**Product: motor-driven auger valve for thermal paste**

**Who needs it and why**
- Builders of benchtop dispensing robots, who fit it as standard equipment for electronics assembly lines.
- Their users dose filled, abrasive, one-part thermal compound. Air-pulse dosing drifts as the syringe empties.
- 600 a year, in lots. Build cost under €800.

**Dosing**
- At least 2.5 ml/min; 10 µl shots repeat within 5%.
- 20 bar in the metering section with the thickest paste.
- Outlet closed within 0.3 s of the command, with no drip between shots.

**Upkeep**
- Metering parts come out for cleaning in 5 minutes, with the drive still on the robot and one hand tool.
- Worn metering parts can be bought singly.
- Drive and feed can be taken off the robot without re-teaching the tip's position.

**Fits the robot**
- Machine face: four M4 threads on an 18 mm square, and a 4 mm dowel midway between the upper two.
- 24 V DC, 10 W; metering rotation reported to the controller through the same six-pin round plug (13 mm panel cut-out).
- Air: 0.5 MPa in 4 mm tube for actuation, and up to 0.2 MPa on the paste.
- Paste: 30 cc luer-lock syringe barrels, 25 to 26 mm outside, holding up to 0.1 kg.
- Standard luer-lock tips (ISO 80369-7).

**Limits**
- 275 mm high, 115 mm deep and 55 mm wide, with syringe and tip fitted.
- 850 g without paste.
- Robot acceleration 10 m/s² in any direction.
- Indoor use; wiped with alcohol.

# The design

**1. What the brief asks of the structure**

Three loads matter.
- Paste at 20 bar on a 4 mm auger pushes it up with 2 MPa × 12.6 mm² = 25 N.
- The same pressure acts in the joint between valve and shut-off and tries to part them (section 5).
- The robot's acceleration plus gravity gives 0.8 kg × 20 m/s² = 16 N, which is small.

Abrasive paste, quick cleaning and a fixed tip position shape the layout more than strength does.

**2. Motor above the auger, syringe beside it**

Motor, gearhead, auger and tip share one vertical axis. A motor beside the auger on a belt would save height, but a 25 mm motor tube next to the 32 mm body makes 57 mm, over the 55 mm limit. In line, the valve is 247 mm high.

The syringe stands in front, 40.5 mm from the auger. Its 46 mm finger flange must turn past the 31.5 mm motor cap while the luer lock is screwed home, and clears it by more than 1.5 mm.

**3. The metering parts leave sideways**

A cartridge holds auger, liner, seal and bearings. Drawing its 34 mm length out downwards would mean removing the shut-off, which begins 8.5 mm below its nose, and with it the taught tip. So the body has a side door, and the cartridge slides out under a fixed roof.

One reamed 12 mm bore in the body pilots both cartridge and motor flange, so they line up again after each change. The cartridge's waist sits on a land with 0.1 mm end play. The door leaves a 0.6 mm gap at the split, so its thumbscrew squeezes the cartridge and not the body. At 0.2 N·m an M4 thread gives about 0.2 / (0.2 × 0.004) = 250 N.

**4. Auger, liner and drive**

The auger has a left-hand groove of 3.175 mm lead, 2.5 mm wide at the crest and 0.585 mm deep. It holds 2.3 × 0.585 × π × 3.34 = 14 µl a turn. If half of that is delivered, 414 rpm gives 2.9 ml/min.

A solid carbide auger would wear longest, but the cost aim rules it out. The auger is 420 stainless, hardened, ground to 3.92 mm and hard-chromed to 3.96 mm. It runs in a stock 4 × 7 × 12 carbide bush with 0.02 to 0.03 mm a side. The bush is bonded in, so either part can be replaced alone.

Pumping against 20 bar takes 2 MPa × 14 mm³ / 2π = 4.5 N·mm. The 22 mm motor turns at 12,000 rpm and gives about 75 / (29 × 0.7) = 3.7 N·mm, so it needs a gearhead. At 29:1 the output is 75 N·mm at the rated 0.42 A. The motor could reach 180 N·mm, but would draw up to 1 A, or 24 W, so the controller limits its current to 0.42 A. The rest of the 75 N·mm is for shearing paste and for seal drag, which need a test. Even at 180 N·mm, the auger's thinnest round section, 2.65 mm, would see only 16 × 180 / (π × 2.65³) = 49 MPa.

Two 5 × 9 × 3 bearings carry the auger, preloaded by a wave washer. The upper one passes the thrust to a screwed cap. The sprung drive head has 0.2 mm of air above the auger's tongue, so no paste thrust reaches the gearhead. A PTFE cup seal keeps paste from the bearings, and a weep hole above it drains what passes.

**5. Shut-off that stays on the robot**

Reversing the auger relieves pressure but does not close the outlet. A machined needle valve would close it, but adds costly wetted parts to clean. A disposable luer stopcock rated at 35 bar costs little and is thrown away. A pneumatic vane actuator turns it through 90° at 450°/s, in 0.2 s.

Stopcock, actuator and tip sit on a bracket doweled to the mounting plate. The valve above plugs in through a luer nipple that floats 0.25 mm to each side, so small misalignment hardly loads the plastic. At 20 bar its squeezed O-ring, which seals out to a diameter of about 6.4 mm, pushes the cone home with 2 × 32 = 64 N. The 4.3 mm luer mouth parts it with 29 N.

**6. One screw holds the valve**

The valve hangs in a 60° dovetail. It is pushed down until the nipple seats and then clamped, because a hard stop would fight the luer cone for the height.

The O-ring's squeeze, about 30 N, and the 64 N above lift the valve with about 95 N. An M4 screw at 1.5 N·m pulls 1.9 kN. The jaw pivots on its heel, 3.3 mm behind the screw and 11.1 mm behind the claws, so 0.56 kN reaches the dovetail. Friction of 0.15 on two flanks holds about 170 N.

**7. Feed that can be set upright**

A feed tube screws into the cartridge. Its elbow is a banjo that turns until the syringe stands straight in its clip, and is then locked by one M3 screw. A welded elbow would fix the angle before the tube's thread had found its own. Two 3.5 mm rods carry the clip, which takes barrels of 25 to 26 mm.

**8. Materials and processes at 600 a year**

- Body, door, mount, bracket and clamps: 6061 aluminium, milled and anodised. A casting die would be spread over few parts, and the bores and dovetail would still need machining.
- Cartridge housing, nipple and elbow: 316, turned. Most other stainless parts: 303, which cuts faster.
- Motor tube, top cap and motor flange: 6061, turned.
- Auger and hinge pin: hardened 420.
- Bought: gearmotor with encoder, vane actuator, stopcock, bearings, liner, seals, wave washer, air fittings, connector, syringe, tip and fasteners.

**9. Wiring and air**

A filter board sits on the connector's pins in the top cap. Motor and encoder leads rise to it in service loops, so the cap can be lifted to reach the plugs. No lead crosses a moving joint. Two 4 mm tubes feed the actuator and stay with the bracket.

**Assembly**

1. Bond the liner in the housing; add seal, lantern ring and wave washer.
2. Push the bearings on the auger, lower it in and screw on the cap. Add feed tube, elbow and inlet adapter.
3. Pin and screw the carrier to the body. Lock the coupling with its drive head on the gearmotor, add the flange and bolt it to the body from below.
4. Fit syringe support, motor tube and wired top cap.
5. Slide in the cartridge, hang the door, and fit nipple and outlet nut.
6. Build the shut-off on its bracket, and screw the bracket to the plate from behind. Fit the jaw, and then mount the plate on the robot.
7. Lower the valve into the dovetail, seat it and clamp it. Fit tip and syringe, and lock the elbow.

**Cleaning on the robot**

1. Park the drive head with its slot pointing to the door side. Then press the machine's stop button, which cuts the drive's 24 V and vents the syringe.
2. Remove the syringe. Undo the outlet nut with a 13 mm spanner, while the door still holds the cartridge, and let it drop over the stopcock.
3. Undo the thumbscrew and open the door.
4. Draw the cartridge out, unscrew its cap by hand and lift out the auger.

**Check against the brief**

| Target | Verdict |
|---|---|
| 2.5 ml/min | To be tested; 2.9 estimated |
| 10 µl within 5% | To be tested; a shot is about 1.4 turns, read at the motor |
| 20 bar | Strength met by calculation: stopcock 35 bar, luer 64 N against 29 N, dovetail 170 N against 95 N if the screw gets its 1.5 N·m; the tip's luer lock and the drive's torque in thick paste are to be tested; relief when the tip blocks is missed |
| Closed in 0.3 s, no drip | 0.2 s at the actuator's rated speed, so the air valve and the auger's reversal before it get 0.1 s; the reversal, which the current limit slows, plug friction and dripping are to be tested at that limit; if it takes longer, the stopcock must start to close during the reversal |
| Cleaning in 5 minutes, one tool | One spanner, if the drive head is parked and the cartridge's cap comes off by hand; an auger seized elsewhere takes a second tool until the head can be lifted by hand; time to be tested |
| Wear parts singly | Met: auger, liner, seal and bearings |
| Tip position kept | Met: the tip stays on the plate, and the O-ring's 30 N takes up the stopcock's 0.1 mm play the same way each time |
| Machine face, plug, syringe, tips | Met: holes for four M4 on an 18 mm square and for the 4 mm dowel; 13 mm cut-out, six pins, two of them for the encoder's channels; 26.2 mm clip; ISO 80369-7 lock |
| 24 V, 10 W; air supplies | Air met: 4 mm fittings, actuator rated at 0.5 MPa, and only 0.2 × 11.1 / 1.2 = 1.9 MPa in the syringe's wall; power missed by 0.2 W, as the motor takes 24 × 0.42 = 10.1 W and the encoder 0.1 W: the current limit must drop to 0.41 A; thick paste is to be tested at the 73 N·mm that this leaves; the buyer must be asked for the encoder's 5 V, or the filter board needs a regulator and a steady 24 V |
| 275 × 115 × 55 mm | Met: 247 × 102.5 × 48.2 mm, over syringe flange, air fittings and jaw screw; 111 mm deep if the syringe's flange comes to rest pointing forwards; the robot's plug and hoses are not counted, nor is the burst disc's room, for which 28 mm of height is left |
| 850 g | About 700 g estimated; to be weighed |
| 10 m/s² | Met: 16 N on top of the 95 N lift, against 170 N of grip |
| Indoors, wiped with alcohol | Metals and anodising stand it; the stopcock's polycarbonate can crack in alcohol where the luer cones strain it, so one in a resistant plastic must be found |
| €800 | Not costed, and to be quoted before release; served by the steel auger, stock liner, disposable stopcock and absence of tooling |

**Weak spots, all still open**

- There is no relief valve. Thick paste against a shut stopcock could pass 35 bar, so the controller must open it before the auger runs. A blocked tip does the same with the stopcock open, and the rated 75 N·mm is 17 times what 20 bar takes: a burst disc that opens between 20 and 35 bar, away from the user, must still go between auger and stopcock before release, at the cost of one more wetted part and of a shut-off set lower, since nipple and nut fill the 8.5 mm there. Still to be worked out are the disc's size and holder, where the paste that it lets out goes, how the outlet nut drops past it, and how much lower the shut-off must sit. The model does not yet have the burst disc or the lower shut-off.
- The cartridge comes out only with the drive head parked. If the auger seizes elsewhere, the head must be lifted with a blade, which is a second tool: a lift that works by hand must still be designed.
- The chromed auger will wear in alumina-filled paste; how long it keeps the dose is to be tested.
- The cartridge's nose slides across the outlet O-ring, which is squeezed 0.45 mm, so the ring needs a look at each change; if trials show it nicked, the nose's edges must be rounded.

design.py (build123d, millimetres) builds the pieces and their assembly, and ends with product, the parts list, where each made piece names the folder of its shop programs. Its other words: bodies: what moves as one, the first standing still; joins: how the copies of a body hold; joints: a tree, each at 0 in the pose drawn; after: joints that move first; holds_by: the pair that keeps a setting, or hand, or load; flexible: thin and springy; stops: copies that meet at the end of a range; couples: gears, screws, belts and cables; followers: pushed along until they touch; springs: their two ends; cables: drawn only; order: each copy with the way it comes from, and how far; show: about six seconds of the product at work; stands: false if it is held, hung or bolted down; mounted: what a wall, door or bench holds; comes_out: pulls right out; part_of: the larger machine; yearly: how many are made in a year; spec: the ratings, loads, sizes and flows of such a product; lead: screwed in along its way; aside: pushed off its place meanwhile; drives: what moves each axis; tools: tool points with their payload; unit: two parts of one bought reducer or screw; tolerances: datums, sizes and fits that matter, by piece. Part 1 of 3:

FILE: design.py
"""Auger dispensing valve with side syringe, rotary shut-off and dovetail mount."""
import math

from build123d import *


# ---------------------------------------------------------------- fits and threads
PRESS, SLIP, RUN = 0.02, 0.03, 0.05  # on the shaft's diameter, or on the hole's for a stock dowel
FIRM = 0.03  # ground shaft in a reamed hole: about twice what both scatter
GUIDE_PLAY = 0.1  # drilled holes that slide on a pair of stock dowels
LEAD_IN = 0.3  # chamfer on pilots and seats
PITCH = {2: 0.4, 2.5: 0.45, 3: 0.5, 4: 0.7}
CLEAR = {2: 2.4, 2.5: 2.9, 3: 3.4, 4: 4.5}
COUNTERBORE = {2: 4.2, 2.5: 5, 3: 6, 4: 7.7}
CAP_HEAD = {2: (3.8, 1.5), 2.5: (4.5, 2), 3: (5.5, 2.5), 4: (7, 3)}  # ISO 4762: head diameter, key
SET_KEY = {2.5: 1.3, 3: 1.5}  # ISO 4026
DOWEL_D, DOWEL_L, DOWEL_DEPTH, DOWEL_ROOM, DOWEL_SLOT = 3, 10, 6, 4.5, 1  # tight in one piece, hole and slot in the other
RELIEF, FINE_RELIEF = 1.3, 0.9  # widths of the threads' relief grooves
FINE = 0.5  # pitch of the feed's ports, the gland and the motor tube
LUER_TIP, LUER_MOUTH, LUER_TAPER, LUER_L = 3.95, 4.3, 0.06, 7.5  # ISO 80369-7 cone
LOCK_D, LOCK_CREST, LOCK_LEAD, LOCK_RIDGE, LOCK_ROOM = 8, 7, 5, 0.6, 1.7  # ISO 80369-7 two-start lock thread
LUG_SPAN, LUG_WIDE, LUG_THICK = 7.8, 2.8, 1  # ISO 80369-7 lugs of a female luer
LUER_GRIP = (LUER_MOUTH - LUER_TIP) / LUER_TAPER

# ---------------------------------------------------------------- valve body and door (origin: auger axis, underside)
BODY_Z, BODY_H, BODY_W = 78.5, 37, 32
BODY_FRONT, BODY_BACK, BODY_R, BODY_CHAMFER = -16.5, 23, 8, 1.5
CHIN_Y, CHIN_H, BROW_H, CHIN_R = -11.5, 7.5, 22.5, 6  # the front slopes back between brow and chin
ROOF_H, RECESS_BACK, DOOR_GAP, DOOR_PLAY = 27, 17, 0.6, 0.2
RECESS_R = 5.5
SEAT_D = 12  # one bore pilots cartridge and motor flange
POCKET_D, NEST_D, END_PLAY = 19, 15.6, 0.1  # rooms under and over the seat, which lies between the cartridge's collar and rim
FEED_H = 4.5
FEED_PLAY = 0.5  # in the door's groove, so that the door bears on the cartridge alone
HINGE_R = 5
HINGE = (BODY_W / 2 - HINGE_R, RECESS_BACK - DOOR_PLAY - HINGE_R)
PIN_D, PIN_END_D, PIN_END_L, PIN_HEAD_D, PIN_HEAD_H = 5, 4.5, 9, 6.5, 1.5  # hardened: it takes 300 N on one support
DOOR_SWING = 92
THUMB_Y, THUMB_H, THUMB_X, THUMB_SPOT = -9.5, 13.5, 15.5, 10
KNOB_D, KNOB_L, KNURL_TEETH, KNURL_DEPTH = 9.5, 6, 36, 0.2
THUMB_M, THUMB_L, THUMB_THREAD, THUMB_TAP = 4, 22, 9, 7.8
FLANGE_BOLTS = [(9.5 * math.cos(math.radians(a)), 9.5 * math.sin(math.radians(a))) for a in (60, 180, 300)]
FLANGE_BOLT_H = 30.5
CARRIER_BOLTS = [(x, h) for x in (-6.5, 6.5) for h in (5, 31)]  # x, height
CARRIER_PINS = [(-6.5, 11), (-6.5, 24)]
CARRIER_TAP = 7.2

# ---------------------------------------------------------------- cartridge (origin: auger axis, nose of the housing)
CART_Z, CART_L = 68, 34  # all of it stays under the body's roof, so that it leaves sideways through the door
NECK_H = 5
NOSE_THREAD, NOSE_PITCH = 11, 0.75
COLLAR_D, COLLAR_L, COLLAR_FLAT, COLLAR_PLAY = 16, 8.5, 7, 0.3
WAIST_L, RIM_D, RIM_L = 8.5, 15, 1.5
COLLAR_H = BODY_Z - CART_Z
INLET_H = COLLAR_H + FEED_H
WAIST_H = COLLAR_H + COLLAR_L
RIM_H = WAIST_H + WAIST_L
BORE_D, LINER_D, LINER_L, LINER_R = 4, 7, 12, 1  # DIN 179 A bush in carbide
BOND, CHAMBER_D = 0.03, 6  # play for retaining compound; the chamber passes a drift on to the liner
SEAL_BORE, SEAL_D, SEAL_L, SEAL_H, SEAL_GRIP = 5, 8, 2, 18.1, 0.3  # its free lip is 4.7 across, and clears the flights
WASHER_L, WASHER_WEB, WASHER_BORE, WASHER_ROOM = 2.8, 0.8, 5.2, 6.5
DRAIN_H, DRAIN_W, DRAIN_ROOT, WEEP_D = 1.5, 1.3, 8.2, 1.5  # what passes the seal runs out here, under the bearings
WAVE_BORE, WAVE_D, WAVE_T, WAVE_FREE, WAVE_L, WAVES, WAVE_TURNS = 7.2, 8.8, 0.18, 1.3, 0.7, 3.5, 3  # preloads both bearings, and closes solid to back the seal
BEARING_BORE, BEARING_D, BEARING_L, INNER_RING_D, BALL_D = 5, 9, 3, 6, 1.2  # ball bearing MR95
WASHER_H = SEAL_H + SEAL_L
WEEP_H = WASHER_H + DRAIN_H
WAVE_H = WASHER_H + WASHER_L
BEARING_HS = (WAVE_H + WAVE_L, CART_L - BEARING_L)
GLAND_THREAD, GLAND_D, GLAND_SKIRT, GLAND_LIP, GLAND_BORE, GLAND_PILOT = 12, 14.5, 4.8, 1, 8, 1
GLAND_THREAD_TOP = CART_L - GLAND_PILOT - 1.5 * FINE  # the housing's thread ends short of the tap's lead in the gland
AUGER_D, CHROME = BORE_D - 0.08, 0.02  # plated, the flights run 0.02 to 0.03 a side clear of the liner
AUGER_ROOT, AUGER_LEAD, GROOVE_W = 2.75, 3.175, 2.5  # left hand, 8 threads an inch
GROOVE_FLARE, GROOVE_R, GROOVE_CUTTER = 0.2, 0.3, (20, 1.75)  # the flanks that a thread-milling disc of this diameter and width leaves
AUGER_END, FLIGHT_TOP, AUGER_RELIEF, CENTRE_D = 0.3, 16.6, 2.7, 1.2
GROOVE_START = FLIGHT_TOP - AUGER_RELIEF + 0.1  # the groove's lower flank, inside the relief
LAND_D, LAND_CONE_D, LAND_CONE_L = SEAL_BORE - SLIP, 4.3, 1  # the cone opens the seal's lip, and the lower bearing slips over the land
TONGUE_T, TONGUE_L, TONGUE_PLAY, ROOF_ROOM = 2, 2.7, 0.1, 0.3
AUGER_TOP = COLLAR_H + ROOF_H - ROOF_ROOM

# ---------------------------------------------------------------- outlet: a luer nipple that floats in its nut
COCK_Z, COCK_TOP = 45, 14.5
NUT_AF, NUT_CORNERS, NUT_L, NUT_CHAMFER, BOSS_D, BOSS_GROOVE, BOSS_GROOVE_H = 13, 14.4, 8.5, 0.7, 8.5, 0.5, 1.5
NIPPLE_FLOAT, NIPPLE_GAP, NIPPLE_DROP = 0.25, 0.1, 0.2  # to each side, under the nose and over the nut's lip
NIPPLE_D, NIPPLE_T, OUTLET_D = NOSE_THREAD - NOSE_PITCH - 2 * NIPPLE_FLOAT, 2.2, 2
OUTLET_RING, OUTLET_CORD, OUTLET_RING_ROOM = 3.5, 2, 1.45  # seals on the liner, and pushes the cone home with 30 N; 20 bar adds 64 N
LUER_SEAT = 6.25  # the cone stands 0.025 tight in the stopcock
NIPPLE_Z = CART_Z - NIPPLE_GAP
NIPPLE_L = NIPPLE_Z - COCK_Z - COCK_TOP + LUER_SEAT
NUT_FLOOR = -NIPPLE_GAP - NIPPLE_T - NIPPLE_DROP
NUT_THREAD_END = -0.8

# ---------------------------------------------------------------- feed and syringe
FEED_Z, FEED_D = BODY_Z + FEED_H, 6
PASSAGE_D, FEED_STUB, FEED_FLANGE_L = 3, 4, 1
PORT_THREAD, PORT_BORE, PORT_RELIEF_D = 5, 2.5, 4.3
GASKET_D, GASKET_L = 7, 0.5
SYRINGE_Y = -40.5  # with the play in the clip, an air adapter 50 long turns past the cap
ELBOW_D, ELBOW_BACK, ELBOW_FRONT, ELBOW_CHAMFER, ELBOW_FLAT = 11.5, 8.2, 5.8, 1.2, 4.8  # from the syringe's axis
STUD_D, STUD_PLAY, ELBOW_WALL, ELBOW_FLOOR = 4.5, 0.1, 1, -3.6  # the elbow is a banjo: it turns on the tube's stud until its screw is tight
STUD_CORD, STUD_RING_ROOM, STUD_TAP, STUD_HOLE_D, STUD_HOLE_STEP = 1, 1.4, 4, 2, 1.5
FEED_Y = -COLLAR_FLAT - GASKET_L
FEED_PORT = FEED_Y - SYRINGE_Y
FEED_L, FEED_SHOULDER = FEED_PORT + ELBOW_FRONT - ELBOW_WALL, FEED_PORT + ELBOW_FLOOR - STUD_RING_ROOM
PASSAGE_END = FEED_PORT - 3
PLUG_SCREW_L, PLUG_SCREW_HOLE = 5, 3.2
PLUG_SEAL_BORE, PLUG_SEAL_D, PLUG_SEAL_L = 3.6, 7.5, 1  # M3 bonded seal
ADAPTER_Z = FEED_Z + ELBOW_FLAT + GASKET_L
ADAPTER_AF, ADAPTER_HEX, ADAPTER_NECK, ADAPTER_H = 7, 3.2, 5.6, 8.7
ADAPTER_STUB, ADAPTER_FLARE, INLET_TAP = 2.9, 0.5, 4.5
BARREL_TOP_D, BARREL_LOW_D, BARREL_WALL, BARREL_Z, BARREL_TOP = 25.2, 24.6, 1.2, 115, 207.6  # the trade's 30 cc barrel, for a 22.5 piston
SPOUT_Z, SPOUT_D, SPOUT_END = 102.5, 9.3, 93.3
EAR_L, EAR_W, EAR_TIP, EAR_T = 46, 29, 7, 3

# ---------------------------------------------------------------- syringe support
TOP_Z = BODY_Z + BODY_H
CLAMP_W, CLAMP_H, CLAMP_R = 30, 9.5, 4
SLIT, PINCH_TAP = 1, 6.5
LUG_W, LUG_FRONT, LUG_BACK, LUG_H, LUG_R, LUG_ROOT_R = 21, -27.6, -19.3, 18.5, 2.3, 2.1
LUG_STEP, LUG_STEP_H = 0.4, 5.5
PINCH_Y, PINCH_H, PINCH_X = -16.6, 4.7, 6.5
RODS = [(-7.5, -24.5), (7.5, -24.5)]
ROD_D = 3.5
ROD_DEPTH, ROD_FLAT, ROD_FLAT_ENDS = 10, 1.3, (13.5, 3.5)  # the flat's ends stop the clip's set screw
CLIP_Z, CLIP_H, CLIP_BORE, CLIP_D, CLIP_OPENING, CLIP_BOSS_R, CLIP_ROOT_R = 186.5, 9.5, 26.2, 28.6, 124, 3.7, 3.2  # takes 30 cc barrels of 25 to 26
CLIP_EAR, CLIP_PLAY, CLIP_SCREW_L = 1.7, 0.3, 4  # metal for the set screw; play on the second rod, since the clamp draws the rods together
ROD_Z = TOP_Z + LUG_H - ROD_DEPTH
ROD_L = CLIP_Z + CLIP_H - ROD_Z

# ---------------------------------------------------------------- drive
TUBE_D, FLANGE_H = 25, 11
TUBE_THREAD, SPIGOT_L, PILOT_L, FLANGE_TAP, GEAR_BOLT_H = 23, 5, 2.5, 6.5, 10.5
GEAR_Z = TOP_Z + FLANGE_H + SPIGOT_L
GEAR_BOLTS = [(8.5 * math.cos(math.radians(a)), 8.5 * math.sin(math.radians(a))) for a in (0, 120, 240)]
MOTOR_D, GEAR_L, MOTOR_L, ENCODER_D, ENCODER_L, RATIO = 22, 22, 40, 15, 8, 29
MOTOR_NOSE, MOTOR_NOSE_L, ROTOR_SHAFT = 19, 3, 2
GEAR_PILOT, SHAFT_D, SHAFT_L, SHAFT_FLAT, TERMINAL_X, TERMINAL_L = 10, 4, 14.5, 1.5, 9.2, 3
MOTOR_Z = GEAR_Z + GEAR_L
ENCODER_Z = MOTOR_Z + MOTOR_L
COUPLING_Z, COUPLING_D, COUPLING_L, COUPLING_BORE = 120.5, 9, 8.5, 12.5
COUPLING_SCREWS = (2.2, 5.7)
STEM_D, STEM_L, STEM_PLAY = 6, 11.5, 0.1
DRIVE_PIN_D, DRIVE_PIN_L, DRIVE_PIN_Z = 2.5, 8, 113.8
HEAD_L, HEAD_NOSE_D, HEAD_SLOT, HEAD_WEB, HEAD_GRIP, HEAD_LIFT = 14.7, 4, 2.2, 1, 2, 2.3  # it rides up over the auger's tongue, and drops on as the motor turns
HEAD_Z = CART_Z + AUGER_TOP - HEAD_GRIP
HEAD_SPRING_D, HEAD_SPRING_WIRE, HEAD_SPRING_COILS, HEAD_SPRING_FREE, HEAD_SPRING_POCKET, HEAD_SPRING_SINK = 4, 0.35, 4, 7.5, 4.3, 2.7
HEAD_SPRING_Z = HEAD_Z + HEAD_SLOT + HEAD_WEB
HEAD_SPRING_L = COUPLING_Z - STEM_L + HEAD_SPRING_SINK - HEAD_SPRING_Z
TUBE_Z, TUBE_L, RING_D, RING_L, RING_CHAMFER = TOP_Z + FLANGE_H, 84, 31, 7.5, 0.7
CAP_SEAT_D, CAP_SEAT_L, CAP_BORE, CAP_ROOF, CAP_NECK_D, CAP_NECK_L = 26, 6.2, 23, 2.5, 25, 3
CAP_SCREW_DROP, CAP_SCREWS = 3.3, (-49, 71, 191)
CAP_Z, CAP_D, CAP_H, CAP_R = TUBE_Z + TUBE_L, 31.5, 22, 2.5
CAP_GROOVES, CAP_GROOVE_R, CAP_GROOVE_DEPTH = (8, 14.5), 1.5, 0.6
PANEL_Z = CAP_Z + CAP_H
SOCKET_D, SOCKET_FLAT, SOCKET_BACK = 13, 5.5, 8.5  # SP13 panel connector and its cut-out
SOCKET_FLANGE_D, SOCKET_FLANGE_H, SOCKET_H = 17.5, 2.5, 11
DUST_D, DUST_H, DUST_Z = 17.4, 6.6, PANEL_Z + 6.1
BOARD_D, BOARD_T, BOARD_HOLE = 22, 1.6, 1.1
BOARD_Z = PANEL_Z - SOCKET_BACK - BOARD_T  # its parts face down
CONTACTS = [(2.8 * math.cos(math.radians(a)), 2.8 * math.sin(math.radians(a))) for a in range(120, -240, -60)]  # pins 1 to 6
MOTOR_SOCKET_Y, ENCODER_SOCKET_Y, PLUG_TOP = 7, -7, 6.5

# ---------------------------------------------------------------- mount (origins on the auger axis)
CARRIER_H, CARRIER_BACK = 35, 32.5
GRIP_Y, GRIP_LOW, GRIP_HIGH, GRIP_DEPTH, GRIP_R = 25, 10, 26, 1.8, 3.5
DOVETAIL_W, DOVETAIL_ANGLE, DOVETAIL_LAND, LIP_LAND, FOOT = 29, 60, 0.4, 0.5, 1
FOOT_ROOM = 1  # the valve is pushed down until the nipple has seated, and the foot only catches it
CARRIER_BOLT_Y = 29.5
PLATE_Z, PLATE_H, PLATE_W, PLATE_FRONT, PLATE_T, PLATE_R, EDGE = 55, 92, 42, 37.5, 10, 2, 0.5
SIDE = 18.5  # plate, bracket and stopcock holder are flush on the right
PLATE_BACK, PLATE_LEFT = PLATE_FRONT + PLATE_T, SIDE - PLATE_W
PLATE_MID, MOUNT_PITCH, MOUNT_H, MOUNT_PIN_D, MOUNT_SINK = SIDE - PLATE_W / 2, 18, 84.5, 4, 4.5
MOUNT_HOLES = [(PLATE_MID + s * MOUNT_PITCH / 2, MOUNT_H - k * MOUNT_PITCH) for s in (-1, 1) for k in (0, 1)]
JAW_Z, JAW_H, JAW_IN, JAW_OUT, JAW_FRONT, JAW_BACK, JAW_CHAMFER = 95.8, 33.6, 12, 20, 33, 46.6, 0.8
JAW_LIP, JAW_NOTCH, JAW_AXIS_Y, JAW_PIN_D, JAW_PIN_Z = PLATE_FRONT + 0.2, 15.5, 43, 4, 13.7
NOTCH_X, NOTCH_H, NOTCH_R, JAW_PIN_L, JAW_TAP, JAW_OPENS = 11, 35, 1.6, 16, 12.5, 2.8
HEEL_W, HEEL_L = 0.6, 30  # bears on the plate behind the screw, so that the pins only guide
JAW_LAND, JAW_RELIEF_D = 3, 4.5  # only a short land rides on each pin: the jaw rocks 2 degrees on its heel, and its claws take up 0.4
SPRING_Z, SPRING_D, SPRING_WIRE, SPRING_COILS, SPRING_FREE, SPRING_POCKET, SPRING_SINK = 7, 3.6, 0.4, 11, 14.5, 4, 4
SPRING_L = 2 * SPRING_SINK + JAW_IN - NOTCH_X

# ---------------------------------------------------------------- shut-off (origin: where its axis crosses the auger's)
BRACKET_FRONT, BRACKET_BACK, BRACKET_LOW, BRACKET_R, BRACKET_CHAMFER, BRACKET_BLEND = 12, 29, -16, 2.5, 1.2, 2
BRACKET_TOP = BODY_Z - FOOT - FOOT_ROOM - COCK_Z
WELL_D = 21
WELL_DEPTH, HUB_BORE, ARCH_R, ACCESS_D = 4, 12.5, 15.5, 4
BRACKET_BOLTS, BRACKET_PINS = [(-13, 25), (13, 25)], [(-6, 22), (6, 22)]  # x, height
BRACKET_TAP, HOLDER_TAP = 8, 6
HOLDER_H, COVER_T, COVER_CHAMFER, HOLDER_EDGE, HOLDER_BOLT_X, HOLDER_BOLT_Y, HOLDER_SINK_D = 17, 8.5, 3, 0.7, 14.8, -3, 5.8
HOLDER_PINS, HOLDER_PIN_D, HOLDER_PIN_L = [(-13, -5.2), (13, 5.2)], 2.5, 20
HOLDER_PIN_END = (HOLDER_PIN_L - BRACKET_FRONT) / 2
COCK_D, COCK_TUBE, COCK_COLLAR_D, COCK_END, COCK_RIBS = 7.7, 5.9, 9.5, -21, 12
COVER_GAP = 0.05  # the screws draw it shut: the stopcock's tubes are pinched by no more than this, and its barrel stays free
COCK_PLAY, PLUG_D, WEB_T, HANDLE_L, HANDLE_W, HANDLE_END, HANDLE_WAY = 0.1, 5.5, 5.5, 15, 3, 9.5, 4
DRIVER_D, DRIVER_Y = 19, 6
DRIVER_DISC, DRIVER_HUB, DRIVER_L, DRIVER_BORE, DRIVER_SLOT, DRIVER_SCREW_Y = 7, 11, 19.5, 11.5, 4, 20.5
VANE_D, VANE_L, VANE_NOTCH, VANE_NOTCH_L, VANE_SEAM_Y, VANE_SEAM = 29, 18, 5.4, 3.5, 7, 0.3
VANE_PILOT, VANE_PILOT_L, VANE_SHAFT_L, VANE_CIRCLE, VANE_TAP = 9, 3, 14, 24, 6.3
VANE_BOLTS = [(VANE_CIRCLE / 2 * math.cos(math.radians(a)), VANE_CIRCLE / 2 * math.sin(math.radians(a))) for a in (0, 120, 240)]
AIR_X, AIR_Y, AIR_Z = -11.5, 36, 4.8
TIP_L, TIP_BORE = 29.5, 0.84  # 18 gauge

LOW = (Align.CENTER, Align.CENTER, Align.MIN)
HIGH = (Align.CENTER, Align.CENTER, Align.MAX)


# ================================================================ features that many pieces share
def broken(points):
    """The corners of an outline; a third number on a point chamfers that corner."""
    out = []
    for k, p in enumerate(points):
        if len(p) == 2:
            out.append(p)
            continue
        for q in (points[k - 1], points[(k + 1) % len(points)]):
            run = math.dist(p[:2], q[:2])
            out.append((p[0] + (q[0] - p[0]) * p[2] / run, p[1] + (q[1] - p[1]) * p[2] / run))
    return out


def outline(points, plane=Plane.XY):
    """A sketch through these corners."""
    return plane * Face(Wire.make_polygon([Vector(*p) for p in broken(points)]))


def half_section(points):
    """The sketch of a round piece from (diameter, height) corners."""
    return outline([(p[0] / 2, *p[1:]) for p in points], Plane.XZ)


def on_top(z, places):
    return [Plane((x, y, z), z_dir=(0, 0, 1)) for x, y in places]


def on_underside(z, places):
    return [Plane((x, y, z), z_dir=(0, 0, -1)) for x, y in places]


def on_front(y, places):
    return [Plane((x, y, z), z_dir=(0, -1, 0)) for x, z in places]


def on_back(y, places):
    return [Plane((x, y, z), z_dir=(0, 1, 0)) for x, z in places]


def on_right(x, places):
    return [Plane((x, y, z), z_dir=(1, 0, 0)) for y, z in places]


def on_left(x, places):
    return [Plane((x, y, z), z_dir=(-1, 0, 0)) for y, z in places]


def holes(faces, d, depth, mouth=0):
    """Holes into the piece in hand, with a lead-in chamfer if mouth is given."""
    with Locations(*faces):
        Cylinder(d / 2, depth, align=HIGH, mode=Mode.SUBTRACT)
        if mouth:
            Cone(d / 2, d / 2 + mouth, mouth, align=HIGH, mode=Mode.SUBTRACT)


def core_depth(m, depth):
    """How deep the tap drill goes for a blind thread."""
    return depth + 2 * PITCH[m]


def tapped(faces, m, depth):
    holes(faces, m, depth)
    holes(faces, m - PITCH[m], core_depth(m, depth))


def pilot_drill(d):
    return round(d - 0.2, 1)


def dowel_holes(faces, d, depth):
    """Reamed to depth; the pilot drill goes a little further."""
    holes(faces, d, depth, LEAD_IN)
    holes(faces, pilot_drill(d), depth + 0.6)


def dowel_slot(y, pins):
    """The slot for the second of two dowels in a front face; it points at the first."""
    (x0, z0), (x1, z1) = pins
    with BuildSketch() as slot:
        with Locations((x1, z1)):
            SlotCenterToCenter(DOWEL_SLOT, DOWEL_D + PRESS, rotation=math.degrees(math.atan2(z1 - z0, x1 - x0)))
    return Plane.XZ.offset(-y) * slot.sketch


def lifted(places, z):
    return [(x, h + z) for x, h in places]


def across_corners(flats):
    return flats / math.cos(math.radians(30))


def flank_x(y):
    """Half the dovetail's width at that depth."""
    return DOVETAIL_W / 2 - (PLATE_FRONT - y) / math.tan(math.radians(DOVETAIL_ANGLE))


def thread(male, d, pitch, start, end):
    return {"male": male, "d": d, "pitch": pitch, "from": list(start), "to": list(end)}


# ================================================================ valve body and door
def body_plan():
    with BuildSketch() as plan:
        with Locations((0, (BODY_FRONT + BODY_BACK) / 2)):
            Rectangle(BODY_W, BODY_BACK - BODY_FRONT)
        fillet(plan.vertices().group_by(Axis.Y)[0], BODY_R)
    return plan.sketch


def chin_cut():
    """What the slope takes off the front of body and door, seen from the side."""
    with BuildSketch() as cut:
        Polygon((CHIN_Y, -1), (CHIN_Y, CHIN_H), (BODY_FRONT, BROW_H), (BODY_FRONT - 2, BROW_H), (BODY_FRONT - 2, -1), align=None)
        fillet(cut.vertices().sort_by_distance((CHIN_Y, CHIN_H, 0))[0], CHIN_R)
    return Plane.YZ * cut.sketch


def recess_plan():
    with BuildSketch() as plan:
        with Locations((-DOOR_GAP / 2, RECESS_BACK)):
            Rectangle(BODY_W, 2 * BODY_W, align=(Align.MIN, Align.MAX))
        fillet(plan.vertices().group_by(Axis.X)[0].sort_by(Axis.Y)[-1], RECESS_R)
    return plan.sketch


def door_plan():
    """The door presses on the cartridge's front quarter only, so that it swings clear."""
    split, side, seat = DOOR_GAP / 2, BODY_W / 2, SEAT_D / 2
    with BuildSketch() as plan:
        with BuildLine():
            lip = (split, -math.sqrt(seat**2 - split**2))
            Polyline(lip, (split, BODY_FRONT), (side - BODY_R, BODY_FRONT))
            RadiusArc((side - BODY_R, BODY_FRONT), (side, BODY_FRONT + BODY_R), -BODY_R)
            Line((side, BODY_FRONT + BODY_R), (side, HINGE[1]))
            ThreePointArc((side, HINGE[1]), (HINGE[0], HINGE[1] + HINGE_R), (seat, HINGE[1]))
            Line((seat, HINGE[1]), (seat, 0))
            RadiusArc((seat, 0), lip, seat)
        make_face()
    return plan.sketch


def make_valve_body():
    plan, chin, recess = body_plan(), chin_cut(), recess_plan()
    with BuildPart() as body:
        extrude(plan, BODY_H)
        chamfer(body.edges().group_by(Axis.Z)[-1], BODY_CHAMFER)
        extrude(chin, BODY_W, both=True, mode=Mode.SUBTRACT)
        extrude(recess, ROOF_H, mode=Mode.SUBTRACT)
        holes(on_top(BODY_H, [(0, 0)]), SEAT_D, BODY_H, LEAD_IN)
        holes(on_underside(0, [(0, 0)]), POCKET_D, COLLAR_L)
        holes(on_top(ROOF_H, [(0, 0)]), NEST_D, ROOF_H - COLLAR_L - WAIST_L + END_PLAY)
        holes(on_front(BODY_FRONT, [(0, FEED_H)]), FEED_D, -BODY_FRONT)
        holes(on_top(BODY_H, FLANGE_BOLTS), CLEAR[2.5], BODY_H)
        holes(on_underside(0, FLANGE_BOLTS), COUNTERBORE[2.5], FLANGE_BOLT_H)
        holes(on_top(BODY_H, [HINGE]), PIN_END_D, BODY_H)
        tapped(on_right(-DOOR_GAP / 2, [(THUMB_Y, THUMB_H)]), THUMB_M, THUMB_TAP)
        tapped(on_back(BODY_BACK, CARRIER_BOLTS), 3, CARRIER_TAP)
        dowel_holes(on_back(BODY_BACK, CARRIER_PINS), DOWEL_D - PRESS, DOWEL_DEPTH)
    return body.part


def make_door():
    plan, chin = door_plan(), chin_cut()
    with BuildPart() as door:
        extrude(plan, ROOF_H - DOOR_PLAY)
        extrude(chin, BODY_W, both=True, mode=Mode.SUBTRACT)
        holes(on_underside(0, [(0, 0)]), POCKET_D, COLLAR_L + COLLAR_PLAY)
        holes(on_top(ROOF_H, [(0, 0)]), NEST_D, ROOF_H - COLLAR_L - WAIST_L + COLLAR_PLAY)
        holes(on_front(BODY_FRONT, [(0, FEED_H)]), FEED_D + FEED_PLAY, -BODY_FRONT)
        holes(on_top(ROOF_H - DOOR_PLAY, [HINGE]), PIN_D, ROOF_H, LEAD_IN)
        holes(on_underside(0, [HINGE]), PIN_HEAD_D + 0.5, PIN_HEAD_H)
        holes(on_right(BODY_W / 2, [(THUMB_Y, THUMB_H)]), THUMB_SPOT, BODY_W / 2 - THUMB_X)
        holes(on_right(BODY_W / 2, [(THUMB_Y, THUMB_H)]), CLEAR[THUMB_M], BODY_W)
    return door.part


def hinge_pin_skin():
    top = ROOF_H + PIN_END_L
    return [(PIN_HEAD_D, 0, LEAD_IN), (PIN_HEAD_D, PIN_HEAD_H), (PIN_D - RUN, PIN_HEAD_H), (PIN_D - RUN, ROOF_H), (PIN_END_D + FIRM, ROOF_H), (PIN_END_D + FIRM, top, LEAD_IN)]


def turned(skin, bore=None):
    """The sketch between a skin and a bore, both listed from the bottom up."""
    return half_section([*skin, *(bore or [(0, skin[0][1]), (0, skin[-1][1])])[::-1]])


def make_hinge_pin():
    sketch = turned(hinge_pin_skin())
    with BuildPart() as pin:
        revolve(sketch, Axis.Z)
    return pin.part


def thumbscrew_skin():
    return [(THUMB_M, -THUMB_L, 0.5), (THUMB_M, 0), (KNOB_D, 0, 0.4), (KNOB_D, KNOB_L, 0.4)]


def make_thumbscrew():
    sketch = turned(thumbscrew_skin())
    with BuildPart() as screw:
        revolve(sketch, Axis.Z)
        with BuildSketch():  # straight knurl
            with PolarLocations(KNOB_D / 2, KNURL_TEETH):
                RegularPolygon(KNURL_DEPTH, 4)
        extrude(amount=KNOB_L, mode=Mode.SUBTRACT)
    return screw.part


# ================================================================ cartridge
def housing_skin():
    nose_root, root, rim_top = NOSE_THREAD - 1.4 * NOSE_PITCH, GLAND_THREAD - 1.4 * FINE, RIM_H + RIM_L
    return [(NOSE_THREAD, 0, 0.6), (NOSE_THREAD, NECK_H - RELIEF), (nose_root, NECK_H - RELIEF), (nose_root, NECK_H), (SEAT_D, NECK_H), (SEAT_D, COLLAR_H),
            (COLLAR_D, COLLAR_H, LEAD_IN), (COLLAR_D, WAIST_H, LEAD_IN), (SEAT_D - SLIP, WAIST_H), (SEAT_D - SLIP, RIM_H), (RIM_D, RIM_H, LEAD_IN), (RIM_D, rim_top, LEAD_IN),
            (root, rim_top), (root, rim_top + FINE_RELIEF), (GLAND_THREAD, rim_top + FINE_RELIEF), (GLAND_THREAD, GLAND_THREAD_TOP - 0.35), (root, GLAND_THREAD_TOP), (root, CART_L, 0.2)]


def housing_bore():
    return [(LINER_D + BOND, 0, LEAD_IN), (LINER_D + BOND, LINER_L), (CHAMBER_D, LINER_L), (CHAMBER_D, SEAL_H), (SEAL_D, SEAL_H), (SEAL_D, WASHER_H - 0.5), (SEAL_D + 0.4, WASHER_H),
            (BEARING_D, WASHER_H), (BEARING_D, CART_L, LEAD_IN)]


def make_cartridge_housing():
    """The weep hole runs right through: its front mouth shows in the door's split."""
    sketch, inlet = turned(housing_skin(), housing_bore()), on_front(-COLLAR_FLAT, [(0, INLET_H)])
    with BuildPart() as housing:
        revolve(sketch, Axis.Z)
        with Locations((0, -COLLAR_FLAT, 0)):
            Box(COLLAR_D, COLLAR_D, WAIST_H, align=(Align.CENTER, Align.MAX, Align.MIN), mode=Mode.SUBTRACT)
        holes(inlet, PORT_THREAD, COLLAR_FLAT)
        holes(on_front(-SEAT_D / 2, [(0, WEEP_H)]), WEEP_D, SEAT_D)
    return housing.part


def auger_skin():
    low, high = BEARING_HS
    return [(AUGER_D, AUGER_END, LEAD_IN), (AUGER_D, FLIGHT_TOP - AUGER_RELIEF), (AUGER_ROOT - 0.1, FLIGHT_TOP - AUGER_RELIEF), (AUGER_ROOT - 0.1, FLIGHT_TOP),
            (LAND_CONE_D, FLIGHT_TOP), (LAND_D, FLIGHT_TOP + LAND_CONE_L), (LAND_D, low - LEAD_IN), (BEARING_BORE, low), (BEARING_BORE, low + BEARING_L),
            (INNER_RING_D, low + BEARING_L), (INNER_RING_D, high), (BEARING_BORE, high), (BEARING_BORE, AUGER_TOP, LEAD_IN)]


def groove_section():
    """Root, crest and a stretch of air outside it."""
    low, high, root, crest = GROOVE_START, GROOVE_START + GROOVE_W, AUGER_ROOT / 2, AUGER_D / 2
    reach = 1.2
    out, flare = root + reach * (crest - root), (reach - 1) * GROOVE_FLARE
    with BuildSketch() as section:
        Polygon((root, low + GROOVE_FLARE), (out, low - flare), (out, high + flare), (root, high - GROOVE_FLARE), align=None)
        fillet(section.vertices().group_by(Axis.X)[0], GROOVE_R)
    return Plane.XZ * section.sketch


def make_auger():
    point = CENTRE_D / 2 / math.tan(math.radians(30))
    sketch = turned(auger_skin(), [(CENTRE_D, AUGER_END), (0, AUGER_END + point), (0, AUGER_TOP - point), (CENTRE_D, AUGER_TOP)])
    section, start = groove_section(), GROOVE_START
    with BuildPart() as turn:
        with BuildLine():
            Helix(AUGER_LEAD, AUGER_LEAD, AUGER_ROOT / 2, center=(0, 0, start), lefthand=True)
        sweep(section, is_frenet=True)
    with BuildPart() as auger:
        revolve(sketch, Axis.Z)
        for k in range(1, math.ceil((start - AUGER_END + GROOVE_W) / AUGER_LEAD) + 1):
            with Locations((0, 0, -k * AUGER_LEAD)):
                add(turn.part, mode=Mode.SUBTRACT)
        with Locations(*[(0, s * (TONGUE_T + BEARING_BORE) / 2, AUGER_TOP) for s in (-1, 1)]):
            Box(2 * BEARING_BORE, BEARING_BORE, TONGUE_L, align=HIGH, mode=Mode.SUBTRACT)
    return auger.part


def washer_skin():
    d, low, high = BEARING_D - RUN, DRAIN_H - DRAIN_W / 2, DRAIN_H + DRAIN_W / 2
    return [(d, 0, 0.1), (d, low), (DRAIN_ROOT, low), (DRAIN_ROOT, high), (d, high), (d, WASHER_L)]


def washer_bore():
    return [(WASHER_BORE, 0), (WASHER_BORE, WASHER_WEB), (WASHER_ROOM, WASHER_WEB), (WASHER_ROOM, WASHER_L)]


def make_seal_washer():
    """A lantern ring: it backs the seal, and its groove meets the weep hole however it lies."""
    sketch = turned(washer_skin(), washer_bore())
    with BuildPart() as washer:
        revolve(sketch, Axis.Z)
        holes(on_front(-DRAIN_ROOT / 2, [(0, DRAIN_H)]), DRAIN_W, DRAIN_ROOT)
    return washer.part


def gland_skin():
    return [(GLAND_D, -GLAND_SKIRT, LEAD_IN), (GLAND_D, GLAND_LIP, LEAD_IN)]


def gland_bore():
    core = GLAND_THREAD - FINE
    return [(GLAND_THREAD, -GLAND_SKIRT), (GLAND_THREAD, -GLAND_PILOT), (core, -GLAND_PILOT), (core, 0), (GLAND_BORE, 0), (GLAND_BORE, GLAND_LIP)]


def make_bearing_gland():
    """A knurled cap that seats on the housing's end; with it off, the auger lifts out with its bearings."""
    sketch = turned(gland_skin(), gland_bore())
    with BuildPart() as gland:
        revolve(sketch, Axis.Z)
    return gland.part


def nut_skin():
    return [(NUT_CORNERS, NECK_H - NUT_L, NUT_CHAMFER), (NUT_CORNERS, NECK_H, NUT_CHAMFER)]


def nut_bore():
    core, way = NOSE_THREAD - NOSE_PITCH, BOSS_D + 2 * NIPPLE_FLOAT
    return [(way, NECK_H - NUT_L), (way, NUT_FLOOR), (core, NUT_FLOOR), (core, NUT_THREAD_END), (NOSE_THREAD, NUT_THREAD_END), (NOSE_THREAD, NECK_H)]


def make_outlet_nut():
    """It seats on the housing's neck; undone, it drops over the stopcock and frees the cartridge."""
    sketch = turned(nut_skin(), nut_bore())
    with BuildPart() as nut:
        revolve(sketch, Axis.Z)
        with BuildSketch():
            RegularPolygon(NUT_AF / 2, 6, major_radius=False)
        extrude(amount=2 * NUT_AF, both=True, mode=Mode.INTERSECT)
    return nut.part


def nipple_skin():
    foot = LUER_L - NIPPLE_L
    low, high, root = foot + BOSS_GROOVE_H, foot + BOSS_GROOVE_H + BOSS_GROOVE, BOSS_D - BOSS_GROOVE
    return [(LUER_TIP, -NIPPLE_L, 0.2), (LUER_TIP + LUER_TAPER * LUER_L, foot), (BOSS_D, foot, LEAD_IN), (BOSS_D, low), (root, low), (root, high), (BOSS_D, high),
            (BOSS_D, -NIPPLE_T), (NIPPLE_D, -NIPPLE_T), (NIPPLE_D, 0, LEAD_IN)]


def nipple_bore():
    room, funnel = OUTLET_RING + 2 * OUTLET_CORD, 0.3 * (OUTLET_RING - OUTLET_D)
    return [(OUTLET_D, -NIPPLE_L), (OUTLET_D, -OUTLET_RING_ROOM - funnel), (OUTLET_RING, -OUTLET_RING_ROOM), (room, -OUTLET_RING_ROOM), (room, 0)]


def make_outlet_nipple():
    sketch = turned(nipple_skin(), nipple_bore())
    with BuildPart() as nipple:
        revolve(sketch, Axis.Z)
    return nipple.part


# ================================================================ feed
def feed_tube_skin():
    return [(PORT_THREAD, -FEED_STUB, 0.35), (PORT_THREAD, -FINE_RELIEF), (PORT_RELIEF_D, -FINE_RELIEF), (PORT_RELIEF_D, 0), (GASKET_D, 0), (GASKET_D, FEED_FLANGE_L),
            (FEED_D - RUN, FEED_FLANGE_L), (FEED_D - RUN, FEED_SHOULDER, 0.1), (STUD_D, FEED_SHOULDER), (STUD_D, FEED_L, 0.2)]


def stud_holes():
    """Two cross holes at right angles: however the tube comes to stand, they open to the elbow's port. A pin through them tightens the tube."""
    return on_back(STUD_D / 2, [(0, FEED_PORT)]) + on_right(STUD_D / 2, [(0, FEED_PORT - STUD_HOLE_STEP)])


def make_feed_tube():
    sketch = turned(feed_tube_skin(), [(PASSAGE_D, -FEED_STUB), (PASSAGE_D, PASSAGE_END), (PORT_BORE, PASSAGE_END + 0.15), (PORT_BORE, FEED_L)])
    with BuildPart() as tube:
        revolve(sketch, Axis.Z)
        holes(on_top(FEED_L, [(0, 0)]), 3, STUD_TAP)
        holes(stud_holes(), STUD_HOLE_D, STUD_D)
    return tube.part


def elbow_skin():
    return [(ELBOW_D, -ELBOW_BACK, ELBOW_CHAMFER), (ELBOW_D, ELBOW_FRONT, ELBOW_CHAMFER)]


def elbow_bore():
    room, wall = STUD_D + STUD_PLAY, ELBOW_FRONT - ELBOW_WALL
    return [(FEED_D + 0.6, -ELBOW_BACK), (FEED_D, 0.8 - ELBOW_BACK), (FEED_D, ELBOW_FLOOR), (room, ELBOW_FLOOR), (room, wall), (PLUG_SCREW_HOLE, wall), (PLUG_SCREW_HOLE, ELBOW_FRONT)]


def make_elbow_head():
    """Along z, screw end up; the inlet's flat faces +y."""
    sketch = turned(elbow_skin(), elbow_bore())
    with BuildPart() as elbow:
        revolve(sketch, Axis.Z)
        with Locations((0, ELBOW_FLAT, 0)):
            Box(ELBOW_D, ELBOW_D, 2 * ELBOW_D, align=(Align.CENTER, Align.MIN, Align.CENTER), mode=Mode.SUBTRACT)
        holes(on_back(ELBOW_FLAT, [(0, 0)]), PORT_THREAD, INLET_TAP)
        holes(on_back(ELBOW_FLAT, [(0, 0)]), PORT_THREAD - FINE, ELBOW_FLAT)
    return elbow.part


def adapter_skin():
    corners, lugs = across_corners(ADAPTER_AF) - 0.1, ADAPTER_H - LUG_THICK
    return [(PORT_THREAD, -ADAPTER_STUB, 0.35), (PORT_THREAD, -FINE_RELIEF), (PORT_RELIEF_D, -FINE_RELIEF), (PORT_RELIEF_D, 0), (corners, 0, 0.4), (corners, ADAPTER_HEX, 0.4),
            (ADAPTER_NECK, ADAPTER_HEX), (ADAPTER_NECK, lugs), (LUG_SPAN, lugs), (LUG_SPAN, ADAPTER_H, 0.2)]


def lug_plan():
    """The rim of a female luer with its two lugs, before they are trimmed to their span."""
    with BuildSketch() as plan:
        Circle(LOCK_CREST / 2 - 0.3)
        Rectangle(2 * LUG_SPAN, LUG_WIDE)
        fillet([v for v in plan.vertices() if abs(v.X) < LUG_SPAN / 2], 0.8)
    return plan.sketch


def lug_cut(z):
    with BuildSketch() as cut:
        Circle(LUG_SPAN - 1)
        add(lug_plan(), mode=Mode.SUBTRACT)
    return Plane.XY.offset(z) * cut.sketch


def adapter_bore():
    floor = ADAPTER_H - LUER_L
    return [(PORT_BORE, -ADAPTER_STUB, ADAPTER_FLARE), (PORT_BORE, floor), (LUER_MOUTH - LUER_TAPER * LUER_L, floor), (LUER_MOUTH, ADAPTER_H)]


def make_inlet_adapter():
    sketch, lugs = turned(adapter_skin(), adapter_bore()), lug_cut(ADAPTER_H)
    with BuildPart() as adapter:
        revolve(sketch, Axis.Z)
        with BuildSketch():
            Circle(ADAPTER_AF)
            RegularPolygon(ADAPTER_AF / 2, 6, major_radius=False, mode=Mode.SUBTRACT)
        extrude(amount=ADAPTER_HEX, mode=Mode.SUBTRACT)
        extrude(lugs, -LUG_THICK - 0.2, mode=Mode.SUBTRACT)
    return adapter.part


# ================================================================ syringe support
def clamp_plan():
    half, lug = CLAMP_W / 2, LUG_W / 2
    with BuildSketch() as plan:
        Polygon((half, half), (-half, half), (-half, -half), (-lug, -half), (-lug, LUG_FRONT), (lug, LUG_FRONT), (lug, -half), (half, -half), align=None)
        fillet(plan.vertices().group_by(Axis.Y)[-1], CLAMP_R)
        fillet(plan.vertices().group_by(Axis.Y)[0], LUG_R)
        fillet([v for v in plan.vertices() if abs(abs(v.X) - half) + abs(v.Y + half) < 0.01], LUG_R)
        fillet([v for v in plan.vertices() if abs(abs(v.X) - lug) + abs(v.Y + half) < 0.01], LUG_ROOT_R)
        with Locations((0, SYRINGE_Y)):
            Circle(CLIP_BORE / 2, mode=Mode.SUBTRACT)
    return plan.sketch


def make_support_clamp():
    plan = clamp_plan()
    with BuildPart() as clamp:
        extrude(plan, LUG_H)
        with Locations((0, LUG_BACK, CLAMP_H)):
            Box(2 * CLAMP_W, 2 * CLAMP_W, LUG_H, align=(Align.CENTER, Align.MIN, Align.MIN), mode=Mode.SUBTRACT)
        with Locations((0, LUG_FRONT + LUG_STEP, LUG_H)):
            Box(CLAMP_W, CLAMP_W, LUG_STEP_H, align=(Align.CENTER, Align.MAX, Align.MAX), mode=Mode.SUBTRACT)
        holes(on_underside(0, [(0, 0)]), TUBE_D, CLAMP_H, LEAD_IN)
        dowel_holes(on_top(LUG_H, RODS), ROD_D, ROD_DEPTH)
        holes(on_right(CLAMP_W / 2, [(PINCH_Y, PINCH_H)]), COUNTERBORE[3], CLAMP_W / 2 - PINCH_X)
        holes(on_right(PINCH_X, [(PINCH_Y, PINCH_H)]), CLEAR[3], PINCH_X)
        tapped(on_right(0, [(PINCH_Y, PINCH_H)]), 3, PINCH_TAP)
        Box(SLIT, CLAMP_W, LUG_H, align=(Align.CENTER, Align.MAX, Align.MIN), mode=Mode.SUBTRACT)
    return clamp.part


def rod_skin():
    return [(ROD_D + FIRM, 0, LEAD_IN), (ROD_D + FIRM, ROD_DEPTH - 0.5), (ROD_D - RUN, ROD_DEPTH), (ROD_D - RUN, ROD_L, LEAD_IN)]


def make_support_rod():
    sketch = turned(rod_skin())
    with BuildPart() as rod:
        revolve(sketch, Axis.Z)
        with Locations((0, ROD_FLAT, ROD_FLAT_ENDS[0])):
            Box(2 * ROD_D, ROD_D, ROD_L - sum(ROD_FLAT_ENDS), align=(Align.CENTER, Align.MIN, Align.MIN), mode=Mode.SUBTRACT)
    return rod.part


def clip_plan():
    half, reach = RODS[1][0] + CLIP_BOSS_R, CLIP_D * math.tan(math.radians(CLIP_OPENING / 2))
    back = RODS[1][1] + CLIP_BOSS_R
    with BuildSketch() as plan:
        with Locations((0, SYRINGE_Y)):
            Circle(CLIP_D / 2)
        with Locations((-CLIP_EAR / 2, (back + SYRINGE_Y) / 2)):
            RectangleRounded(2 * half + CLIP_EAR, back - SYRINGE_Y, CLIP_BOSS_R)
        fillet([v for v in plan.vertices() if abs(abs(v.X + CLIP_EAR / 2) - half - CLIP_EAR / 2) < 0.01 and v.Y < RODS[1][1] - 1], CLIP_ROOT_R)
        with Locations((0, SYRINGE_Y)):
            Circle(CLIP_BORE / 2, mode=Mode.SUBTRACT)
            Polygon((0, 0), (-reach, -CLIP_D), (reach, -CLIP_D), align=None, mode=Mode.SUBTRACT)
    return plan.sketch


def make_syringe_clip():
    plan = clip_plan()
    with BuildPart() as clip:
        extrude(plan, CLIP_H)
        holes(on_underside(0, RODS[:1]), ROD_D, CLIP_H, LEAD_IN)
        holes(on_underside(0, RODS[1:]), ROD_D + CLIP_PLAY, CLIP_H, LEAD_IN)
        holes(on_left(RODS[0][0] - CLIP_BOSS_R - CLIP_EAR, [(RODS[0][1], CLIP_H / 2)]), 2.5, CLIP_BOSS_R + CLIP_EAR)  # set screw
    return clip.part


# ================================================================ drive
def flange_skin():
    top, root = FLANGE_H + SPIGOT_L, TUBE_THREAD - 1.4 * FINE
    return [(SEAT_D - SLIP, -PILOT_L, LEAD_IN), (SEAT_D - SLIP, 0), (TUBE_D - SLIP, 0, LEAD_IN), (TUBE_D - SLIP, FLANGE_H, 0.2), (root, FLANGE_H), (root, FLANGE_H + RELIEF),
            (TUBE_THREAD, FLANGE_H + RELIEF), (TUBE_THREAD, top, 0.4)]


def flange_bore():
    return [(GEAR_PILOT, -PILOT_L), (GEAR_PILOT, FLANGE_H + SPIGOT_L, LEAD_IN)]


def make_motor_flange():
    sketch = turned(flange_skin(), flange_bore())
    with BuildPart() as flange:
        revolve(sketch, Axis.Z)
        tapped(on_underside(0, FLANGE_BOLTS), 2.5, FLANGE_TAP)
        holes(on_underside(0, GEAR_BOLTS), COUNTERBORE[2], GEAR_BOLT_H)
        holes(on_underside(0, GEAR_BOLTS), CLEAR[2], FLANGE_H + SPIGOT_L)
    return flange.part


def coupling_skin():
    return [(STEM_D - STEM_PLAY, -STEM_L, LEAD_IN), (STEM_D - STEM_PLAY, 0), (COUPLING_D, 0, LEAD_IN), (COUPLING_D, COUPLING_L, LEAD_IN)]


def drive_pin_hole():
    return on_front((STEM_PLAY - STEM_D) / 2, [(0, DRIVE_PIN_Z - COUPLING_Z)])


def make_drive_coupling():
    sketch = turned(coupling_skin())
    with BuildPart() as coupling:
        revolve(sketch, Axis.Z)
        dowel_holes(on_top(COUPLING_L, [(0, 0)]), SHAFT_D, COUPLING_BORE)
        holes(on_underside(-STEM_L, [(0, 0)]), HEAD_SPRING_POCKET, HEAD_SPRING_SINK)
        holes(drive_pin_hole(), DRIVE_PIN_D - PRESS, STEM_D)
        holes(on_right(COUPLING_D / 2, [(0, h) for h in COUPLING_SCREWS]), 2.5, COUPLING_D / 2)
    return coupling.part


def head_skin():
    return [(HEAD_NOSE_D, 0), (COUPLING_D, HEAD_SLOT), (COUPLING_D, HEAD_L, LEAD_IN)]


def head_bore():
    return [(0, 0), (0, HEAD_SLOT + HEAD_WEB), (STEM_D, HEAD_SLOT + HEAD_WEB), (STEM_D, HEAD_L, LEAD_IN)]

def pin_slot_ends():
    """Heights of the slot's two centres; the head hangs on the pin by the upper one."""
    top = DRIVE_PIN_Z - HEAD_Z - STEM_PLAY / 2
    return top - HEAD_LIFT + STEM_PLAY, top


def make_drive_head():
    sketch, (low, high) = turned(head_skin(), head_bore()), pin_slot_ends()
    with BuildPart() as head:
        revolve(sketch, Axis.Z)
        Box(2 * COUPLING_D, TONGUE_T + TONGUE_PLAY, HEAD_SLOT, align=LOW, mode=Mode.SUBTRACT)
        with BuildSketch(Plane.XZ):
            with Locations((0, (low + high) / 2)):
                SlotCenterToCenter(high - low, DRIVE_PIN_D + STEM_PLAY, rotation=90)
        extrude(amount=COUPLING_D, both=True, mode=Mode.SUBTRACT)
    return head.part


def make_head_spring():
    with BuildPart() as spring:
        Cylinder(HEAD_SPRING_D / 2, HEAD_SPRING_L, align=LOW)
        Cylinder(HEAD_SPRING_D / 2 - HEAD_SPRING_WIRE, HEAD_SPRING_L, align=LOW, mode=Mode.SUBTRACT)
    return spring.part


def tube_skin():
    return [(TUBE_D, 0, 0.2), (TUBE_D, TUBE_L - RING_L), (RING_D, TUBE_L - RING_L, RING_CHAMFER), (RING_D, TUBE_L, LEAD_IN)]


def tube_bore():
    bore = TUBE_THREAD - FINE
    return [(TUBE_THREAD, 0), (TUBE_THREAD, SPIGOT_L + 1), (bore, SPIGOT_L + 1), (bore, TUBE_L - CAP_SEAT_L - 0.2), (CAP_SEAT_D, TUBE_L - CAP_SEAT_L - 0.2), (CAP_SEAT_D, TUBE_L, LEAD_IN)]


def round_the_collar():
    ways = [Vector(1, 0, 0).rotate(Axis.Z, a) for a in CAP_SCREWS]
    return [Plane(way * RING_D / 2 + (0, 0, TUBE_L - CAP_SCREW_DROP), z_dir=way) for way in ways]


def make_motor_tube():
    sketch = turned(tube_skin(), tube_bore())
    with BuildPart() as tube:
        revolve(sketch, Axis.Z)
        holes(round_the_collar(), 2.5, RING_D / 2)
    return tube.part


def cap_skin():
    spigot, neck = CAP_SEAT_D - SLIP, -CAP_SCREW_DROP - CAP_NECK_L / 2
    return [(spigot, -CAP_SEAT_L, LEAD_IN), (spigot, neck), (CAP_NECK_D, neck), (CAP_NECK_D, neck + CAP_NECK_L), (spigot, neck + CAP_NECK_L), (spigot, 0),
            (CAP_D, 0, LEAD_IN), (CAP_D, CAP_H)]


def connector_cutout(play=0):
    with BuildSketch() as cutout:
        Circle((SOCKET_D - play) / 2)
        with Locations((0, SOCKET_FLAT - play / 2)):
            Rectangle(SOCKET_D, SOCKET_D, align=(Align.CENTER, Align.MIN), mode=Mode.SUBTRACT)
        fillet(cutout.vertices().group_by(Axis.Y)[-1], 2.1)
    return cutout.sketch


def make_top_cap():
    sketch = turned(cap_skin(), [(CAP_BORE, -CAP_SEAT_L), (CAP_BORE, CAP_H - CAP_ROOF), (0, CAP_H - CAP_ROOF), (0, CAP_H)])
    cutout = connector_cutout()
    with BuildPart() as cap:
        revolve(sketch, Axis.Z)
        fillet(cap.edges().group_by(Axis.Z)[-1], CAP_R)
        with Locations(*[(0, 0, h) for h in CAP_GROOVES]):
            Torus(CAP_D / 2 - CAP_GROOVE_DEPTH + CAP_GROOVE_R, CAP_GROOVE_R, mode=Mode.SUBTRACT)
        extrude(cutout, CAP_H, mode=Mode.SUBTRACT)
    return cap.part


def make_filter_board():
    with BuildPart() as board:
        Cylinder(BOARD_D / 2, BOARD_T, align=LOW)
        holes(on_top(BOARD_T, CONTACTS), BOARD_HOLE, BOARD_T)
    return board.part


# ================================================================ mount
def grip_plan(side):
    with BuildSketch() as grip:
        with Locations((GRIP_Y, GRIP_LOW)):
            RectangleRounded(CARRIER_BACK - GRIP_Y + GRIP_R, GRIP_HIGH - GRIP_LOW, GRIP_R, align=Align.MIN)
    return Plane.YZ.offset(side * BODY_W / 2) * grip.sketch


def make_carrier():
    """Origin level with the body's underside."""
    dovetail = outline([(-flank_x(CARRIER_BACK), CARRIER_BACK), (flank_x(CARRIER_BACK), CARRIER_BACK), (DOVETAIL_W / 2, PLATE_FRONT), (-DOVETAIL_W / 2, PLATE_FRONT)], Plane.XY.offset(-FOOT))
    slot = dowel_slot(BODY_BACK, CARRIER_PINS)
    with BuildPart() as carrier:
        with Locations((0, BODY_BACK, 0)):
            Box(BODY_W, CARRIER_BACK - BODY_BACK, CARRIER_H, align=(Align.CENTER, Align.MIN, Align.MIN))
        extrude(dovetail, FOOT + CARRIER_H, dir=(0, 0, 1))
        with Locations(*[(s * DOVETAIL_W / 2, PLATE_FRONT, 0) for s in (-1, 1)]):
            Box(2 * DOVETAIL_LAND, 2, 3 * CARRIER_H, mode=Mode.SUBTRACT)
        for side in (-1, 1):
            extrude(grip_plan(side), -side * GRIP_DEPTH, mode=Mode.SUBTRACT)
        holes(on_back(PLATE_FRONT, CARRIER_BOLTS), COUNTERBORE[3], PLATE_FRONT - CARRIER_BOLT_Y)
        holes(on_back(PLATE_FRONT, CARRIER_BOLTS), CLEAR[3], PLATE_FRONT)
        dowel_holes(on_front(BODY_BACK, CARRIER_PINS[:1]), DOWEL_D + PRESS, DOWEL_ROOM)
        extrude(slot, -DOWEL_ROOM, mode=Mode.SUBTRACT)
    return carrier.part


def plate_plan():
    """Seen from the front; heights from the plate's lower edge."""
    with BuildSketch() as plan:
        with Locations((PLATE_MID, PLATE_H / 2)):
            RectangleRounded(PLATE_W, PLATE_H, PLATE_R)
        with Locations((NOTCH_X, JAW_Z - PLATE_Z)):
            RectangleRounded(PLATE_W, NOTCH_H, NOTCH_R, align=(Align.MIN, Align.CENTER), mode=Mode.SUBTRACT)
        with Locations((0, COCK_Z - PLATE_Z)):
            Circle(ARCH_R, mode=Mode.SUBTRACT)
    return plan.sketch
